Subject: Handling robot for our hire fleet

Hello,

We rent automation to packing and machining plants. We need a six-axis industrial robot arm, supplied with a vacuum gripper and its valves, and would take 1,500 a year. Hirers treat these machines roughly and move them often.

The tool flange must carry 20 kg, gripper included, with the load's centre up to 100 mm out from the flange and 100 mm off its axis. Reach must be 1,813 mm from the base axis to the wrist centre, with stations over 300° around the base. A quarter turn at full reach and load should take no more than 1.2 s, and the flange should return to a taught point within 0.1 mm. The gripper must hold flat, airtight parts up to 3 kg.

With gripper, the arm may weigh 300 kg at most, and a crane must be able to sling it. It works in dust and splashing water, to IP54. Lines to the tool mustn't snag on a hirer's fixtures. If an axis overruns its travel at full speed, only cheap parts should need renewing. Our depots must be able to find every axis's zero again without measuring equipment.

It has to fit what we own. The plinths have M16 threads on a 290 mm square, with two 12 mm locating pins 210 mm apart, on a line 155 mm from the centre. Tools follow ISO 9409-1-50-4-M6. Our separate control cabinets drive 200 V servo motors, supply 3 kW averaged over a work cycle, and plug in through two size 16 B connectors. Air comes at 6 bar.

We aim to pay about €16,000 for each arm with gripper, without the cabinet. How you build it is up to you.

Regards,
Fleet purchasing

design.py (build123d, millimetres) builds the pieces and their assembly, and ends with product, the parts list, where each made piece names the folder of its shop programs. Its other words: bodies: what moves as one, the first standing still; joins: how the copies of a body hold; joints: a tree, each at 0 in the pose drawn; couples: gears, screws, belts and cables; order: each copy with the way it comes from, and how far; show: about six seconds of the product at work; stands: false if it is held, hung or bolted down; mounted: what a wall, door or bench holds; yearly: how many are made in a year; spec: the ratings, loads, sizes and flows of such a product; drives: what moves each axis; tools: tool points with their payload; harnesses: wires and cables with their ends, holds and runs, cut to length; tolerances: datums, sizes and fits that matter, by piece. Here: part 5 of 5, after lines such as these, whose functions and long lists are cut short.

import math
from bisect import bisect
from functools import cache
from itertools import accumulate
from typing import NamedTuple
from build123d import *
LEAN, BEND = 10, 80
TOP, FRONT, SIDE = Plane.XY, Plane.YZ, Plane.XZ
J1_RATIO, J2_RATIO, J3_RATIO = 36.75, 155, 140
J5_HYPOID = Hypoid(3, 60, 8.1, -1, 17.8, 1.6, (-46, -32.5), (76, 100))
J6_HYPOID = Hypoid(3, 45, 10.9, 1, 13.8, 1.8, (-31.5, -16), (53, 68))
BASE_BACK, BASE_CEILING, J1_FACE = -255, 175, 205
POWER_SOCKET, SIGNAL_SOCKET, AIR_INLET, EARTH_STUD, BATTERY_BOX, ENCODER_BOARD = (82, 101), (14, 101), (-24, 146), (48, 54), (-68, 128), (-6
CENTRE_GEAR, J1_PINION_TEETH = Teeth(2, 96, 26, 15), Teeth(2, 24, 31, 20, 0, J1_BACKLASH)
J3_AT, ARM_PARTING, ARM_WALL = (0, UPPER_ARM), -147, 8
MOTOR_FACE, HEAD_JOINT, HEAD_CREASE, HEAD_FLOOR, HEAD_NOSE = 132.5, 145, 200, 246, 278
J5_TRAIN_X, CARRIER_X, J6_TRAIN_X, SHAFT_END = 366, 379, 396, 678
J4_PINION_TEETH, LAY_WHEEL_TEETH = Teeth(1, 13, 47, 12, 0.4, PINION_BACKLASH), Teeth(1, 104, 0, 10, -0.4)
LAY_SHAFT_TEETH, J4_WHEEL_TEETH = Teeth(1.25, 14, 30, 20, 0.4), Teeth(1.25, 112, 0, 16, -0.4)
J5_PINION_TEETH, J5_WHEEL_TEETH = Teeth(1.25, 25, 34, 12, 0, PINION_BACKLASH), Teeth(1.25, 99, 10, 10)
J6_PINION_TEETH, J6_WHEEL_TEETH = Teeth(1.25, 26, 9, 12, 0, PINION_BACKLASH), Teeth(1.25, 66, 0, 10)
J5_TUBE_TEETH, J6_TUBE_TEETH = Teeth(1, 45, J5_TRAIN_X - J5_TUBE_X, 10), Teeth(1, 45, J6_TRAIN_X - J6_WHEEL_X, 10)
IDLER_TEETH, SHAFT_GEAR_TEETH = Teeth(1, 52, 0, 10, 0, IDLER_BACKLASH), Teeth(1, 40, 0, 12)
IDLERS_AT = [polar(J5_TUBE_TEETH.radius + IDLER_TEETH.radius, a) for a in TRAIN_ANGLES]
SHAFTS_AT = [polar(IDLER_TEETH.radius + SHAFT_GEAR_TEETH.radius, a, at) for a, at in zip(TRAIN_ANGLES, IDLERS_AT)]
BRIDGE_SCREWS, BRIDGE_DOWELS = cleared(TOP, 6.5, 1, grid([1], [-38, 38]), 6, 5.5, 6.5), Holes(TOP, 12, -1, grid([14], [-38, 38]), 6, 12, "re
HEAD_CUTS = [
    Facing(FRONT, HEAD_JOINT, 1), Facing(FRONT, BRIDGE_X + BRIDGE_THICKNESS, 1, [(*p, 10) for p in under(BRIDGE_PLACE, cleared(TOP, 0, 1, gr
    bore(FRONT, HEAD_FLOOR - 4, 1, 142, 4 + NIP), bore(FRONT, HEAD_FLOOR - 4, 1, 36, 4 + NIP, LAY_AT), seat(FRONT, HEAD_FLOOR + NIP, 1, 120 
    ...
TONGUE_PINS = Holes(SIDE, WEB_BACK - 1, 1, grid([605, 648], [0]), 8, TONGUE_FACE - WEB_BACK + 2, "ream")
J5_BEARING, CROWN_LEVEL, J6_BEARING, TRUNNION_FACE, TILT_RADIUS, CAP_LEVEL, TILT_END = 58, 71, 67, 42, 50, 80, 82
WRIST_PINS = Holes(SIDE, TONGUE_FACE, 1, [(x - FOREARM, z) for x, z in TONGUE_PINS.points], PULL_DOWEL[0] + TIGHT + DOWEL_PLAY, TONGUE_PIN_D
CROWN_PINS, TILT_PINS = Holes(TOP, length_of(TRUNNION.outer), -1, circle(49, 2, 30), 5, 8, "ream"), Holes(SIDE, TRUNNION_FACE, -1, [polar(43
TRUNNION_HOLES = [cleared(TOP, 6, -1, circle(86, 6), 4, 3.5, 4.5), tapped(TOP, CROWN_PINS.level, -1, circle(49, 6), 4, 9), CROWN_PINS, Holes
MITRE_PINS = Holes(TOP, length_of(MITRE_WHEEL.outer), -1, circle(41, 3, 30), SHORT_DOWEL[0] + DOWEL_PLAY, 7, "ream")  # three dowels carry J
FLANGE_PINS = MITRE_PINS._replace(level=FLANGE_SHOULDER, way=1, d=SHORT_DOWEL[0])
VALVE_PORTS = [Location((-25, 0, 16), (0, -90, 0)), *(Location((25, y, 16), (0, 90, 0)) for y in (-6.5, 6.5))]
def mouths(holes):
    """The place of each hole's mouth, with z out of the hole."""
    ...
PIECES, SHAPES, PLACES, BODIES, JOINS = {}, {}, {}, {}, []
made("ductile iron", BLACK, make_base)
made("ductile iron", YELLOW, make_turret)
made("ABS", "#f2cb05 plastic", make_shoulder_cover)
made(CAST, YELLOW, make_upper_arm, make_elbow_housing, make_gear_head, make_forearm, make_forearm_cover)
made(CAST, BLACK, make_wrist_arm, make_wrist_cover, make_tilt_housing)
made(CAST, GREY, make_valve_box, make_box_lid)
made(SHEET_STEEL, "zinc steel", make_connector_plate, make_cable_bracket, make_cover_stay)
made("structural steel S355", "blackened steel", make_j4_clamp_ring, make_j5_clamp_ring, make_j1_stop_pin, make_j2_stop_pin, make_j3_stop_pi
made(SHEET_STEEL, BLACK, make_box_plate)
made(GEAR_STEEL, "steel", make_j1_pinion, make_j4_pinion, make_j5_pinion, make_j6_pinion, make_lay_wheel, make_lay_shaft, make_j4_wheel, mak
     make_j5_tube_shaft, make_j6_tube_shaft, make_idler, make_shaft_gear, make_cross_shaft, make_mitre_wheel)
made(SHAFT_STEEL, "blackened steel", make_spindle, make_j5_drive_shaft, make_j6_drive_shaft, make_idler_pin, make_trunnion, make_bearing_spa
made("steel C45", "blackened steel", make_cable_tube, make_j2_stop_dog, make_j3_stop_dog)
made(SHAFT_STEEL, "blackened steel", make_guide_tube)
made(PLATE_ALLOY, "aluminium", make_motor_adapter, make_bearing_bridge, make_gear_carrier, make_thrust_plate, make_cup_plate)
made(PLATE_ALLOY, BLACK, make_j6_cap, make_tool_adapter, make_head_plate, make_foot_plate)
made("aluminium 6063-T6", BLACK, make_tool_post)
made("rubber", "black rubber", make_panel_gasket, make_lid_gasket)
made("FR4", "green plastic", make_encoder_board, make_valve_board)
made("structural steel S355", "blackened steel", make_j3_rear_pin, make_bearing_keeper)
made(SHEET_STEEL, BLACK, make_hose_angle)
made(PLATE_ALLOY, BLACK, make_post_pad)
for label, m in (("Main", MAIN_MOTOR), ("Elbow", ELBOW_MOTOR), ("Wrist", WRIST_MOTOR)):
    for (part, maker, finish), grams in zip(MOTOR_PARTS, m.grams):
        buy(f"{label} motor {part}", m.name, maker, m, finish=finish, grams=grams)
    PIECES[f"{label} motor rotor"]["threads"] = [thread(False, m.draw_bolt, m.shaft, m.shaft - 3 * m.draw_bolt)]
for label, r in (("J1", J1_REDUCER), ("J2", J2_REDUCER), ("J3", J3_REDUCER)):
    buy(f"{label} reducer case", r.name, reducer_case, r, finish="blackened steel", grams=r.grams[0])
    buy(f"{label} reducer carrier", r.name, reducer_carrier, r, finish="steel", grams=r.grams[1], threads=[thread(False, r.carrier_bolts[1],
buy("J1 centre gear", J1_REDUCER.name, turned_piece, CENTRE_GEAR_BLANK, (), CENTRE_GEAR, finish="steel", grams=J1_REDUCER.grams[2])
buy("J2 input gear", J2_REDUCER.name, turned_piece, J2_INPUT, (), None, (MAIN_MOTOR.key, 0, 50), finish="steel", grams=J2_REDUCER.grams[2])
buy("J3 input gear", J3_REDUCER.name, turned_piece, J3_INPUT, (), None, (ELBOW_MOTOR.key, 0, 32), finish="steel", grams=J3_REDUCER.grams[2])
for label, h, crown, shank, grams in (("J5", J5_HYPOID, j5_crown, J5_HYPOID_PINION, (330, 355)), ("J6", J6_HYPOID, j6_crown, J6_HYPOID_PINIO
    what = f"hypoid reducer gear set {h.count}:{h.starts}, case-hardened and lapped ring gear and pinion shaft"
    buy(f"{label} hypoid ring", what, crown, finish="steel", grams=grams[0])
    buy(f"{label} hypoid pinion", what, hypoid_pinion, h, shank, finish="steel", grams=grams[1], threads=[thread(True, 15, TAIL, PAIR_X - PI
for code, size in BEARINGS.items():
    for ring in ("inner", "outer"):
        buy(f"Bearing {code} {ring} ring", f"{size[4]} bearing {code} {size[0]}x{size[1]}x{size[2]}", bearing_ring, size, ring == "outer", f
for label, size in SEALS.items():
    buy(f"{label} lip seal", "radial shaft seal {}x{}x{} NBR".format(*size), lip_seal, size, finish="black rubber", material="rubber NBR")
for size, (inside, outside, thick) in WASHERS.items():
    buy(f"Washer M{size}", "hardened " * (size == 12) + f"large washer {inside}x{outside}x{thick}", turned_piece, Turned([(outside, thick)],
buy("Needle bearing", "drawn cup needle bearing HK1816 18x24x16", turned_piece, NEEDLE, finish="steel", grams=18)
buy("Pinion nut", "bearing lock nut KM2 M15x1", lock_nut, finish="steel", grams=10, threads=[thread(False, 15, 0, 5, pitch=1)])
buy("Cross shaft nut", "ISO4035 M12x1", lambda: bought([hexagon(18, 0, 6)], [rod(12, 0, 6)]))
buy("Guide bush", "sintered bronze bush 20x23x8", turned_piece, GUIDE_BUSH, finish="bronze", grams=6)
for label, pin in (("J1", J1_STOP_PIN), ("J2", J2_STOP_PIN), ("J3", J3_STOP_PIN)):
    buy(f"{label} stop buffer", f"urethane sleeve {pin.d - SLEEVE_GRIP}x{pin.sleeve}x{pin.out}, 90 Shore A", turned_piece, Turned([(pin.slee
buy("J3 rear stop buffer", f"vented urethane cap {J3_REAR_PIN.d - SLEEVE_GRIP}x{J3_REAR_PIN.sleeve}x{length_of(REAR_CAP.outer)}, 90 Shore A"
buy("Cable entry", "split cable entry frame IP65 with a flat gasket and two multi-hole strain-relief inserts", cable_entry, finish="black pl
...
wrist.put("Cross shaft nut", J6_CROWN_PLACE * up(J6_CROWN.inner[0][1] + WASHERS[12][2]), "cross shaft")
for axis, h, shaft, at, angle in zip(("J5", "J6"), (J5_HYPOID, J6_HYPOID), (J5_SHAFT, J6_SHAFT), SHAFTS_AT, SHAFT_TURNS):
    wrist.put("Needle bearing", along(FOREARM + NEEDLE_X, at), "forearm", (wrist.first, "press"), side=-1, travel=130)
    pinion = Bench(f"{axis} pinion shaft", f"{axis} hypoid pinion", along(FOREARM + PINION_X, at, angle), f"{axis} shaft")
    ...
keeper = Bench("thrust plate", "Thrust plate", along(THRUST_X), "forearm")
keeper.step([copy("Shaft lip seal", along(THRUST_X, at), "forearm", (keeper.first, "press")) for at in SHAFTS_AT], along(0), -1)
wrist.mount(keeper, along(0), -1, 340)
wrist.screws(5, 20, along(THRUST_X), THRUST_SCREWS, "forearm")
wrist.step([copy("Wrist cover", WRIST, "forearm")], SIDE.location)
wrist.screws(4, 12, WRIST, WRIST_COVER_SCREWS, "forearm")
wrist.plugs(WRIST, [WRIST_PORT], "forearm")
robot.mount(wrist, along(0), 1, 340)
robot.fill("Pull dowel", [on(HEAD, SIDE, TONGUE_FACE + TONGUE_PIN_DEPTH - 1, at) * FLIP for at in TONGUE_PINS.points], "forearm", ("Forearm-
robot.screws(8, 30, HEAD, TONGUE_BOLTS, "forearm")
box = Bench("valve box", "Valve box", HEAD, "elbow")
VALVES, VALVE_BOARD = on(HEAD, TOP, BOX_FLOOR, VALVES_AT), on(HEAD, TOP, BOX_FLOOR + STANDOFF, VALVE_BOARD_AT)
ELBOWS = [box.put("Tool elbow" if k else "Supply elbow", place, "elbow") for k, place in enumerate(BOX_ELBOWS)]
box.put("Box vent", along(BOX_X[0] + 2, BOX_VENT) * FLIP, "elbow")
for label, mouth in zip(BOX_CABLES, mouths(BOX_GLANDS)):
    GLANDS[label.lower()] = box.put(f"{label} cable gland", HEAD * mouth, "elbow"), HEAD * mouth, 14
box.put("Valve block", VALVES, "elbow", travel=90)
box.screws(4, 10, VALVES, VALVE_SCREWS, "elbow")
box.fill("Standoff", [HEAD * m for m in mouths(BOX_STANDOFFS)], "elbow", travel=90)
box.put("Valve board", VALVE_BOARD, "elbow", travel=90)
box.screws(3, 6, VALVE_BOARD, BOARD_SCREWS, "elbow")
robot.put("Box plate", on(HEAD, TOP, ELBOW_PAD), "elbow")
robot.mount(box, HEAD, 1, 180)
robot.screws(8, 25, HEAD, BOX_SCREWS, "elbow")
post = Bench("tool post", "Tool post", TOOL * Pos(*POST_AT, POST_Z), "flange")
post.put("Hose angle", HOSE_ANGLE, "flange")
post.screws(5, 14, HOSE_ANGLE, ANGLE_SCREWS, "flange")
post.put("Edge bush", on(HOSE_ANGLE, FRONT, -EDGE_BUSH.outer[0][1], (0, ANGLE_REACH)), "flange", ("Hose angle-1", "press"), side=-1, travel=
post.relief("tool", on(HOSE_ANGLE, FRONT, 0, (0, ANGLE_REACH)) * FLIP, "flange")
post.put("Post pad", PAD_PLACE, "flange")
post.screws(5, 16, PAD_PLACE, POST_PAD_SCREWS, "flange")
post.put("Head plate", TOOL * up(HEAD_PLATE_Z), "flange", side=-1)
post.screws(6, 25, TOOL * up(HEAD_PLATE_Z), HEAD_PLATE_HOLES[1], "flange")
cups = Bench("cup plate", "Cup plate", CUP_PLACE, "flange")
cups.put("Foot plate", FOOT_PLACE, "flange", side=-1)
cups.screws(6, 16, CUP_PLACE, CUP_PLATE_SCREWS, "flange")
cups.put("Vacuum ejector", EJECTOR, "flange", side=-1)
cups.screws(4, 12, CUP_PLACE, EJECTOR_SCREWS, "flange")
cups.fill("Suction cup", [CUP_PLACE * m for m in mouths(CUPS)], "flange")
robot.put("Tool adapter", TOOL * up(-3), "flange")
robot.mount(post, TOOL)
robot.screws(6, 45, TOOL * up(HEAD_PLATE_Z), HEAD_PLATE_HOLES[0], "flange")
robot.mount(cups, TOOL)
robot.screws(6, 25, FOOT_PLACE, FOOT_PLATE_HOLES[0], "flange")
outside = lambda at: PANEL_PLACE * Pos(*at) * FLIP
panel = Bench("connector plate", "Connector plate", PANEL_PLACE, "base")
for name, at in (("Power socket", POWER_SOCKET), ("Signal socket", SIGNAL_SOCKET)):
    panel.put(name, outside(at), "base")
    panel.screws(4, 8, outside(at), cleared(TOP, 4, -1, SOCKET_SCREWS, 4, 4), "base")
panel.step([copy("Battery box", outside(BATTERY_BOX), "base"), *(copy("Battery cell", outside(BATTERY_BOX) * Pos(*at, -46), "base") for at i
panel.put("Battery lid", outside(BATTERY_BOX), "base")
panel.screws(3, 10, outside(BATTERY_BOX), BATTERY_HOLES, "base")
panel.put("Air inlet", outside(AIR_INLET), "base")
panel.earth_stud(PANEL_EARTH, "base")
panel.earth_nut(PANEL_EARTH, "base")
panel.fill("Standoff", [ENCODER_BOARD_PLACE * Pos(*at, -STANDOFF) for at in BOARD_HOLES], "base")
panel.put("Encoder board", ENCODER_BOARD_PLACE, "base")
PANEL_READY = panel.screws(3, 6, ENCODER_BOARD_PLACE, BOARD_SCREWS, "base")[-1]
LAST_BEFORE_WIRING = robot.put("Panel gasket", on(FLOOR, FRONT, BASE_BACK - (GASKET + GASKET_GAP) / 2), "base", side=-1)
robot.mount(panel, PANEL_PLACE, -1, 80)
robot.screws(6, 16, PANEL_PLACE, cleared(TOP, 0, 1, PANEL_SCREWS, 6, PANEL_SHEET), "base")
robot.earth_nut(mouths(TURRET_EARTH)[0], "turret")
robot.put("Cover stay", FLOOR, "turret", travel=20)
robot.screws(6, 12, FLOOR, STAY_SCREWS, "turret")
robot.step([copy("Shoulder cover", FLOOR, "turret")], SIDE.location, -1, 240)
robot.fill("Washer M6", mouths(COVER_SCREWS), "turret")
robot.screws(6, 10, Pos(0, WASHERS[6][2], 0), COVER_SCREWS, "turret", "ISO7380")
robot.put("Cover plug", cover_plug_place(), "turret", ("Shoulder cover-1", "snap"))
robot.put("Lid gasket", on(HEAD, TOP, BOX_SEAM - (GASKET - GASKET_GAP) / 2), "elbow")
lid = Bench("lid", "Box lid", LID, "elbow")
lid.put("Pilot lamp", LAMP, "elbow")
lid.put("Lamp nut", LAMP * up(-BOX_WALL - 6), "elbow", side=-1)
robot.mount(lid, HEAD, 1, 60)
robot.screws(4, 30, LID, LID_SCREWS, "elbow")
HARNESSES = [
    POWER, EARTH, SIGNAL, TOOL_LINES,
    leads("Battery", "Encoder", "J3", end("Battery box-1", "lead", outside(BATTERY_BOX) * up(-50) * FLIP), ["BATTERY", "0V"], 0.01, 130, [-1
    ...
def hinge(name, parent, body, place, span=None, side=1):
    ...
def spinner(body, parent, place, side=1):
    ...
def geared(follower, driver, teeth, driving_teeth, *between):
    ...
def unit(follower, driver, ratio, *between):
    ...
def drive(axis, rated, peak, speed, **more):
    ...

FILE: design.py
JOINTS = [
    hinge("J1", "base", "turret", up(J1_FACE + 35), [-170, 170]),
    hinge("J2", "turret", "upper arm", on(ARM, SIDE, 110), [LEAN - 100, LEAN + 160], -1),
    hinge("J3", "upper arm", "elbow", on(ARM, SIDE, 115, J3_AT), [-125, 75], -1),  # with J2's 260 degrees, 460 from the horizontal; the dog meets a buffer 2 degrees past each end
    hinge("J4", "elbow", "forearm", along(HEAD_FLOOR + 8), [-200, 200]),
    hinge("J5", "forearm", "hand", on(WRIST, SIDE, J5_BEARING + 6), [-128 - BEND, 128 - BEND], -1),  # past 132 the gripper's post can meet the forearm
    hinge("J6", "hand", "flange", J6_AXIS * up(J6_BEARING + 6), [-450, 450]),
    spinner("J1 centre gear", "turret", up(307)), spinner("J1 rotor", "turret", MOTORS["J1"][1], -1), spinner("J2 rotor", "turret", MOTORS["J2"][1], -1), spinner("J3 rotor", "elbow", MOTORS["J3"][1], -1),
    spinner("lay shaft", "elbow", LAY * up(40)), *(spinner(f"{axis} rotor", "elbow", MOTORS[axis][1]) for axis in ("J4", "J5", "J6")), spinner("cross shaft", "hand", CROSS * up(30)),
    *(spinner(f"{axis} {part}", "forearm", along(x, at)) for k, (axis, x) in enumerate((("J5", J5_TRAIN_X + 5), ("J6", J6_TRAIN_X + 5))) for part, at in (("shaft", SHAFTS_AT[k]), ("idler", IDLERS_AT[k]), ("tube", (0, 0))))]

# The J5 and J6 motors also turn with J4, and the J6 motor with J5, which the controller adds in; each couple names its main drive only
COUPLES = [  # whole ratios: J1 147, J2 155, J3 140, J4 64, J5 70.4, J6 33.8
    unit("J1 centre gear", "J1", -J1_RATIO, "J1 centre gear-1", "J1 reducer carrier-1"), geared("J1 rotor", "J1 centre gear", J1_PINION_TEETH, CENTRE_GEAR, "J1 pinion-1", "J1 centre gear-1"),
    unit("J2 rotor", "J2", -J2_RATIO, "J2 input gear-1", "J2 reducer case-1"), unit("J3 rotor", "J3", J3_RATIO, "J3 input gear-1", "J3 reducer carrier-1"),
    geared("lay shaft", "J4", LAY_SHAFT_TEETH, J4_WHEEL_TEETH, "Lay shaft-1", "J4 wheel-1"), geared("J4 rotor", "lay shaft", J4_PINION_TEETH, LAY_WHEEL_TEETH, "J4 pinion-1", "Lay wheel-1"),
    unit("J5 shaft", "J5", J5_HYPOID.ratio, "J5 hypoid pinion-1", "J5 hypoid ring-1"), geared("J5 idler", "J5 shaft", IDLER_TEETH, SHAFT_GEAR_TEETH, "Idler-1", "Shaft gear-1"),
    geared("J5 tube", "J5 idler", J5_TUBE_TEETH, IDLER_TEETH, "J5 tube shaft-1", "Idler-1"), geared("J5 rotor", "J5 tube", J5_PINION_TEETH, J5_WHEEL_TEETH, "J5 pinion-1", "J5 wheel-1"),
    {"follows": "cross shaft", "drive": "J6", "ratio": -1, "between": ["Cross shaft-1", "Mitre wheel-1"]},
    unit("J6 shaft", "cross shaft", -J6_HYPOID.ratio, "J6 hypoid pinion-1", "J6 hypoid ring-1"), geared("J6 idler", "J6 shaft", IDLER_TEETH, SHAFT_GEAR_TEETH, "Idler-2", "Shaft gear-2"),
    geared("J6 tube", "J6 idler", J6_TUBE_TEETH, IDLER_TEETH, "J6 tube shaft-1", "Idler-2"), geared("J6 rotor", "J6 tube", J6_PINION_TEETH, J6_WHEEL_TEETH, "J6 pinion-1", "J6 wheel-1")]
# Weight and payload ask 1030 N m of J2 and 375 of J3. At full reach and load the controller takes 0.45 s to full speed: 970 and 235 N m more.
# Weight, that lift of J2 and a swing at J1's full speed tilt J1's bearing with 1030 + 1180 + 1240 = 3450 N m, with the arm 40 degrees up; it allows 3920.
# Where further moves would add to that, the controller stretches the ramps so that the tilt stays under 3500 N m.
# J5 also holds J6's load, 44 + 22 N m; J4 to J6 at full speed together turn the J6 motor at 5930 rpm.
# The robot works behind a cell's guards.
DRIVES = [drive("J1", 980, 2450, 195), drive("J2", 1560, 3900, 175), drive("J3", 410, 980, 180), drive("J4", 66, 170, 405), drive("J5", 70, 150, 405, **{"with": "J4"}), drive("J6", 34, 90, 615, **{"with": "J5"})]
SHOW = [
    {"move": {"J1": -75, "J2": 15, "J3": 0, "J5": -5, "J6": 90}, "seconds": 1.2}, {"move": {"J2": 35, "J3": 10, "J5": -35}, "seconds": 0.8}, {"light": True, "seconds": 0.3},
    {"move": {"J2": 10, "J3": -10, "J5": 10}, "seconds": 0.7}, {"move": {"J1": 25, "J3": -30, "J4": 110, "J5": -30, "J6": -90}, "seconds": 1.2}, {"move": {"J4": -100}, "seconds": 1},
    {"move": {"J1": 10, "J2": 40, "J3": 10, "J4": 0, "J5": -40, "J6": 0}, "seconds": 1.1}, {"move": {"J1": 0, "J2": 0, "J3": 0, "J5": 0}, "seconds": 0.9}]


# ================================================================ tolerances
# Where all dowels of a joint are round, each set of their holes is reamed in one set-up, and measured on every piece
DOWEL_POSITION, FOREARM_POSITION = 0.02, 0.035


def pin_holes(*features, size="H7", position=DOWEL_POSITION):
    return {"features": [{"at": point(m, z=-2), "d": holes.d, "size": size, "position": position} for holes in features for m in mouths(holes)]}


TOLERANCES = {
    "Trunnion": pin_holes(TRUNNION_HOLES[-1], CROWN_PINS), "Tilt housing": pin_holes(TILT_PINS),
    "Gear head": pin_holes(BRIDGE_PINS), "Bearing bridge": pin_holes(BRIDGE_DOWELS),
    "Forearm": pin_holes(TONGUE_PINS, position=FOREARM_POSITION), "Wrist arm": pin_holes(WRIST_PINS),
    "Tool flange": pin_holes(FLANGE_PINS), "Mitre wheel": pin_holes(MITRE_PINS, size="H9")}


def copies(name):
    shape = SHAPES[name]()
    return [place * shape for place in PLACES[name]]


if __name__ == "__main__":
    assembly = Compound(children=[
        *copies("Base"),  # Base
        *copies("Turret"),  # Turret
        *copies("Shoulder cover"),  # Shoulder cover
        *copies("Upper arm"),  # Upper arm
        *copies("Elbow housing"),  # Elbow housing
        *copies("Gear head"),  # Gear head
        *copies("Forearm"),  # Forearm
        *copies("Forearm cover"),  # Forearm cover
        *copies("Wrist arm"),  # Wrist arm
        *copies("Wrist cover"),  # Wrist cover
        *copies("Tilt housing"),  # Tilt housing
        *copies("Valve box"),  # Valve box
        *copies("Box lid"),  # Box lid
        *copies("Connector plate"),  # Connector plate
        *copies("Cable bracket"),  # Cable bracket
        *copies("Cover stay"),  # Cover stay
        *copies("J4 clamp ring"),  # J4 clamp ring
        *copies("J5 clamp ring"),  # J5 clamp ring
        *copies("J1 stop pin"),  # J1 stop pin
        *copies("J2 stop pin"),  # J2 stop pin
        *copies("J3 stop pin"),  # J3 stop pin
        *copies("Box plate"),  # Box plate
        *copies("J1 pinion"),  # J1 pinion
        *copies("J4 pinion"),  # J4 pinion
        *copies("J5 pinion"),  # J5 pinion
        *copies("J6 pinion"),  # J6 pinion
        *copies("Lay wheel"),  # Lay wheel
        *copies("Lay shaft"),  # Lay shaft
        *copies("J4 wheel"),  # J4 wheel
        *copies("J5 wheel"),  # J5 wheel
        *copies("J6 wheel"),  # J6 wheel
        *copies("J5 tube shaft"),  # J5 tube shaft
        *copies("J6 tube shaft"),  # J6 tube shaft
        *copies("Idler"),  # Idler
        *copies("Shaft gear"),  # Shaft gear
        *copies("Cross shaft"),  # Cross shaft
        *copies("Mitre wheel"),  # Mitre wheel
        *copies("Spindle"),  # Spindle
        *copies("J5 drive shaft"),  # J5 drive shaft
        *copies("J6 drive shaft"),  # J6 drive shaft
        *copies("Idler pin"),  # Idler pin
        *copies("Trunnion"),  # Trunnion
        *copies("Bearing spacer"),  # Bearing spacer
        *copies("Tool flange"),  # Tool flange
        *copies("Cable tube"),  # Cable tube
        *copies("J2 stop dog"),  # J2 stop dog
        *copies("J3 stop dog"),  # J3 stop dog
        *copies("Guide tube"),  # Guide tube
        *copies("Motor adapter"),  # Motor adapter
        *copies("Bearing bridge"),  # Bearing bridge
        *copies("Gear carrier"),  # Gear carrier
        *copies("Thrust plate"),  # Thrust plate
        *copies("Cup plate"),  # Cup plate
        *copies("J6 cap"),  # J6 cap
        *copies("Tool adapter"),  # Tool adapter
        *copies("Head plate"),  # Head plate
        *copies("Foot plate"),  # Foot plate
        *copies("Tool post"),  # Tool post
        *copies("Panel gasket"),  # Panel gasket
        *copies("Lid gasket"),  # Lid gasket
        *copies("Encoder board"),  # Encoder board
        *copies("Valve board"),  # Valve board
        *copies("J3 rear pin"),  # J3 rear pin
        *copies("Bearing keeper"),  # Bearing keeper
        *copies("Hose angle"),  # Hose angle
        *copies("Post pad"),  # Post pad
        *copies("Main motor stator"),  # Main motor stator
        *copies("Main motor rotor"),  # Main motor rotor
        *copies("Main motor brake"),  # Main motor brake
        *copies("Main motor encoder"),  # Main motor encoder
        *copies("Elbow motor stator"),  # Elbow motor stator
        *copies("Elbow motor rotor"),  # Elbow motor rotor
        *copies("Elbow motor brake"),  # Elbow motor brake
        *copies("Elbow motor encoder"),  # Elbow motor encoder
        *copies("Wrist motor stator"),  # Wrist motor stator
        *copies("Wrist motor rotor"),  # Wrist motor rotor
        *copies("Wrist motor brake"),  # Wrist motor brake
        *copies("Wrist motor encoder"),  # Wrist motor encoder
        *copies("J1 reducer case"),  # J1 reducer case
        *copies("J1 reducer carrier"),  # J1 reducer carrier
        *copies("J2 reducer case"),  # J2 reducer case
        *copies("J2 reducer carrier"),  # J2 reducer carrier
        *copies("J3 reducer case"),  # J3 reducer case
        *copies("J3 reducer carrier"),  # J3 reducer carrier
        *copies("J1 centre gear"),  # J1 centre gear
        *copies("J2 input gear"),  # J2 input gear
        *copies("J3 input gear"),  # J3 input gear
        *copies("J5 hypoid ring"),  # J5 hypoid ring
        *copies("J5 hypoid pinion"),  # J5 hypoid pinion
        *copies("J6 hypoid ring"),  # J6 hypoid ring
        *copies("J6 hypoid pinion"),  # J6 hypoid pinion
        *copies("Bearing 6000 inner ring"),  # Bearing 6000 inner ring
        *copies("Bearing 6000 outer ring"),  # Bearing 6000 outer ring
        *copies("Bearing 6001 inner ring"),  # Bearing 6001 inner ring
        *copies("Bearing 6001 outer ring"),  # Bearing 6001 outer ring
        *copies("Bearing 6706 inner ring"),  # Bearing 6706 inner ring
        *copies("Bearing 6706 outer ring"),  # Bearing 6706 outer ring
        *copies("Bearing 6806 inner ring"),  # Bearing 6806 inner ring
        *copies("Bearing 6806 outer ring"),  # Bearing 6806 outer ring
        *copies("Bearing 6808 inner ring"),  # Bearing 6808 inner ring
        *copies("Bearing 6808 outer ring"),  # Bearing 6808 outer ring
        *copies("Bearing 6816 inner ring"),  # Bearing 6816 inner ring
        *copies("Bearing 6816 outer ring"),  # Bearing 6816 outer ring
        *copies("Bearing 3804 inner ring"),  # Bearing 3804 inner ring
        *copies("Bearing 3804 outer ring"),  # Bearing 3804 outer ring
        *copies("Bearing 32904 inner ring"),  # Bearing 32904 inner ring
        *copies("Bearing 32904 outer ring"),  # Bearing 32904 outer ring
        *copies("Bearing 30202DF inner ring"),  # Bearing 30202DF inner ring

        *copies("Bearing 30202DF outer ring"),  # Bearing 30202DF outer ring
        *copies("Bearing RB5013 inner ring"),  # Bearing RB5013 inner ring
        *copies("Bearing RB5013 outer ring"),  # Bearing RB5013 outer ring
        *copies("Bearing RB6013 inner ring"),  # Bearing RB6013 inner ring
        *copies("Bearing RB6013 outer ring"),  # Bearing RB6013 outer ring
        *copies("Bearing RB8016 inner ring"),  # Bearing RB8016 inner ring
        *copies("Bearing RB8016 outer ring"),  # Bearing RB8016 outer ring
        *copies("J1 lip seal"),  # J1 lip seal
        *copies("J4 lip seal"),  # J4 lip seal
        *copies("J5 lip seal"),  # J5 lip seal
        *copies("J6 lip seal"),  # J6 lip seal
        *copies("Neck lip seal"),  # Neck lip seal
        *copies("Tube lip seal"),  # Tube lip seal
        *copies("J5 tube lip seal"),  # J5 tube lip seal
        *copies("J6 tube lip seal"),  # J6 tube lip seal
        *copies("Shaft lip seal"),  # Shaft lip seal
        *copies("Washer M6"),  # Washer M6
        *copies("Washer M8"),  # Washer M8
        *copies("Washer M12"),  # Washer M12
        *copies("Needle bearing"),  # Needle bearing
        *copies("Pinion nut"),  # Pinion nut
        *copies("Cross shaft nut"),  # Cross shaft nut
        *copies("Guide bush"),  # Guide bush
        *copies("J1 stop buffer"),  # J1 stop buffer
        *copies("J2 stop buffer"),  # J2 stop buffer
        *copies("J3 stop buffer"),  # J3 stop buffer
        *copies("J3 rear stop buffer"),  # J3 rear stop buffer
        *copies("Cable entry"),  # Cable entry
        *copies("Waist bush"),  # Waist bush
        *copies("Grease plug"),  # Grease plug
        *copies("Lifting eye"),  # Lifting eye
        *copies("Dowel"),  # Dowel
        *copies("Short dowel"),  # Short dowel
        *copies("Diamond pin"),  # Diamond pin
        *copies("Short diamond pin"),  # Short diamond pin
        *copies("Pull dowel"),  # Pull dowel
        *copies("Shim 15"),  # Shim 15
        *copies("Shim 20"),  # Shim 20
        *copies("Shim 50"),  # Shim 50
        *copies("Shim 60"),  # Shim 60
        *copies("Cover plug"),  # Cover plug
        *copies("Arm hose clamp"),  # Arm hose clamp
        *copies("Waist hose clamp"),  # Waist hose clamp
        *copies("Tube gland"),  # Tube gland
        *copies("Neck gland"),  # Neck gland
        *copies("Edge bush"),  # Edge bush
        *copies("Core plug"),  # Core plug
        *copies("Hose clip"),  # Hose clip
        *copies("Power socket"),  # Power socket
        *copies("Signal socket"),  # Signal socket
        *copies("Battery box"),  # Battery box
        *copies("Battery lid"),  # Battery lid
        *copies("Battery cell"),  # Battery cell
        *copies("Earth stud"),  # Earth stud
        *copies("Earth lock washer"),  # Earth lock washer
        *copies("Earth nut"),  # Earth nut
        *copies("Air inlet"),  # Air inlet
        *copies("Supply elbow"),  # Supply elbow
        *copies("Tool elbow"),  # Tool elbow
        *copies("Box vent"),  # Box vent
        *copies("Standoff"),  # Standoff
        *copies("Control cable gland"),  # Control cable gland
        *copies("Sensor cable gland"),  # Sensor cable gland
        *copies("Strain relief"),  # Strain relief
        *copies("Taper plug"),  # Taper plug
        *copies("Circlip 10"),  # Circlip 10
        *copies("Circlip 20"),  # Circlip 20
        *copies("Circlip 26"),  # Circlip 26
        *copies("Valve block"),  # Valve block
        *copies("Pilot lamp"),  # Pilot lamp
        *copies("Lamp nut"),  # Lamp nut
        *copies("Vacuum ejector"),  # Vacuum ejector
        *copies("Suction cup"),  # Suction cup
        *copies("O-ring 204x2.5"),  # O-ring 204x2.5
        *copies("O-ring 100x2.5"),  # O-ring 100x2.5
        *copies("O-ring 203x2"),  # O-ring 203x2
        *copies("O-ring 137x1.5"),  # O-ring 137x1.5
        *copies("O-ring 102x2"),  # O-ring 102x2
        *copies("O-ring 114x2"),  # O-ring 114x2
        *copies("O-ring 108.5x2"),  # O-ring 108.5x2
        *copies("Key 4x4x10"),  # Key 4x4x10
        *copies("Key 5x3x12"),  # Key 5x3x12
        *copies("O-ring 82x1.5"),  # O-ring 82x1.5
        *copies("O-ring 52x1.5"),  # O-ring 52x1.5
        *copies("Key 3x3x12"),  # Key 3x3x12
        *copies("Button screw M4x20"),  # Button screw M4x20
        *copies("Button screw M6x10"),  # Button screw M6x10
        *copies("Cap screw M3x6"),  # Cap screw M3x6
        *copies("Cap screw M3x10"),  # Cap screw M3x10
        *copies("Cap screw M4x8"),  # Cap screw M4x8
        *copies("Cap screw M4x10"),  # Cap screw M4x10
        *copies("Cap screw M4x12"),  # Cap screw M4x12
        *copies("Cap screw M4x16"),  # Cap screw M4x16
        *copies("Cap screw M4x30"),  # Cap screw M4x30
        *copies("Cap screw M4x45"),  # Cap screw M4x45
        *copies("Cap screw M5x14"),  # Cap screw M5x14
        *copies("Cap screw M5x16"),  # Cap screw M5x16
        *copies("Cap screw M5x20"),  # Cap screw M5x20
        *copies("Cap screw M5x25"),  # Cap screw M5x25
        *copies("Cap screw M5x30"),  # Cap screw M5x30
        *copies("Cap screw M5x45"),  # Cap screw M5x45
        *copies("Cap screw M5x100"),  # Cap screw M5x100
        *copies("Cap screw M6x10"),  # Cap screw M6x10
        *copies("Cap screw M6x12"),  # Cap screw M6x12
        *copies("Cap screw M6x16"),  # Cap screw M6x16
        *copies("Cap screw M6x20"),  # Cap screw M6x20
        *copies("Cap screw M6x25"),  # Cap screw M6x25
        *copies("Cap screw M6x35"),  # Cap screw M6x35
        *copies("Cap screw M6x45"),  # Cap screw M6x45
        *copies("Cap screw M6x90"),  # Cap screw M6x90
        *copies("Cap screw M8x20"),  # Cap screw M8x20
        *copies("Cap screw M8x25"),  # Cap screw M8x25
        *copies("Cap screw M8x30"),  # Cap screw M8x30
        *copies("Cap screw M8x100"),  # Cap screw M8x100
        *copies("Cap screw M10x35"),  # Cap screw M10x35
        *copies("Cap screw M10x40"),  # Cap screw M10x40
        *copies("Cap screw M10x50"),  # Cap screw M10x50
        *copies("Cap screw M12x40"),  # Cap screw M12x40
        *copies("Cap screw M12x50"),  # Cap screw M12x50
        *copies("Countersunk screw M4x12"),  # Countersunk screw M4x12
        *copies("Countersunk screw M4x16"),  # Countersunk screw M4x16
    ])

product = {
    "name": "Six-axis handling robot, 20 kg, 1813 mm, with valve box and vacuum gripper",
    "yearly": 1500,
    "pieces": PIECES, "bodies": BODIES, "joins": JOINS, "joints": JOINTS, "couples": COUPLES, "drives": DRIVES,
    "tools": [{"on": "Tool flange-1", "at": point(TOOL), "payload_kg": 20}],
    "harnesses": HARNESSES, "tolerances": TOLERANCES,
    "order": robot.steps, "show": SHOW,
    "stands": False, "mounted": ["Base-1"],
    "spec": {"grams": 255000,
             "ip": 54,  # of the terminal room, gear rooms, motors and valve box; the cable well in the base holds no terminal, and drains
             "volts": 200, "watts": 3000, "mates": [["Tool flange-1", "PCD 50"]],
             "flows": [{"of": "air", "bar": 6, "in": point(outside(AIR_INLET), z=10), "out": point(VALVES * VALVE_PORTS[0], z=-5), "bore": 3}]},
}
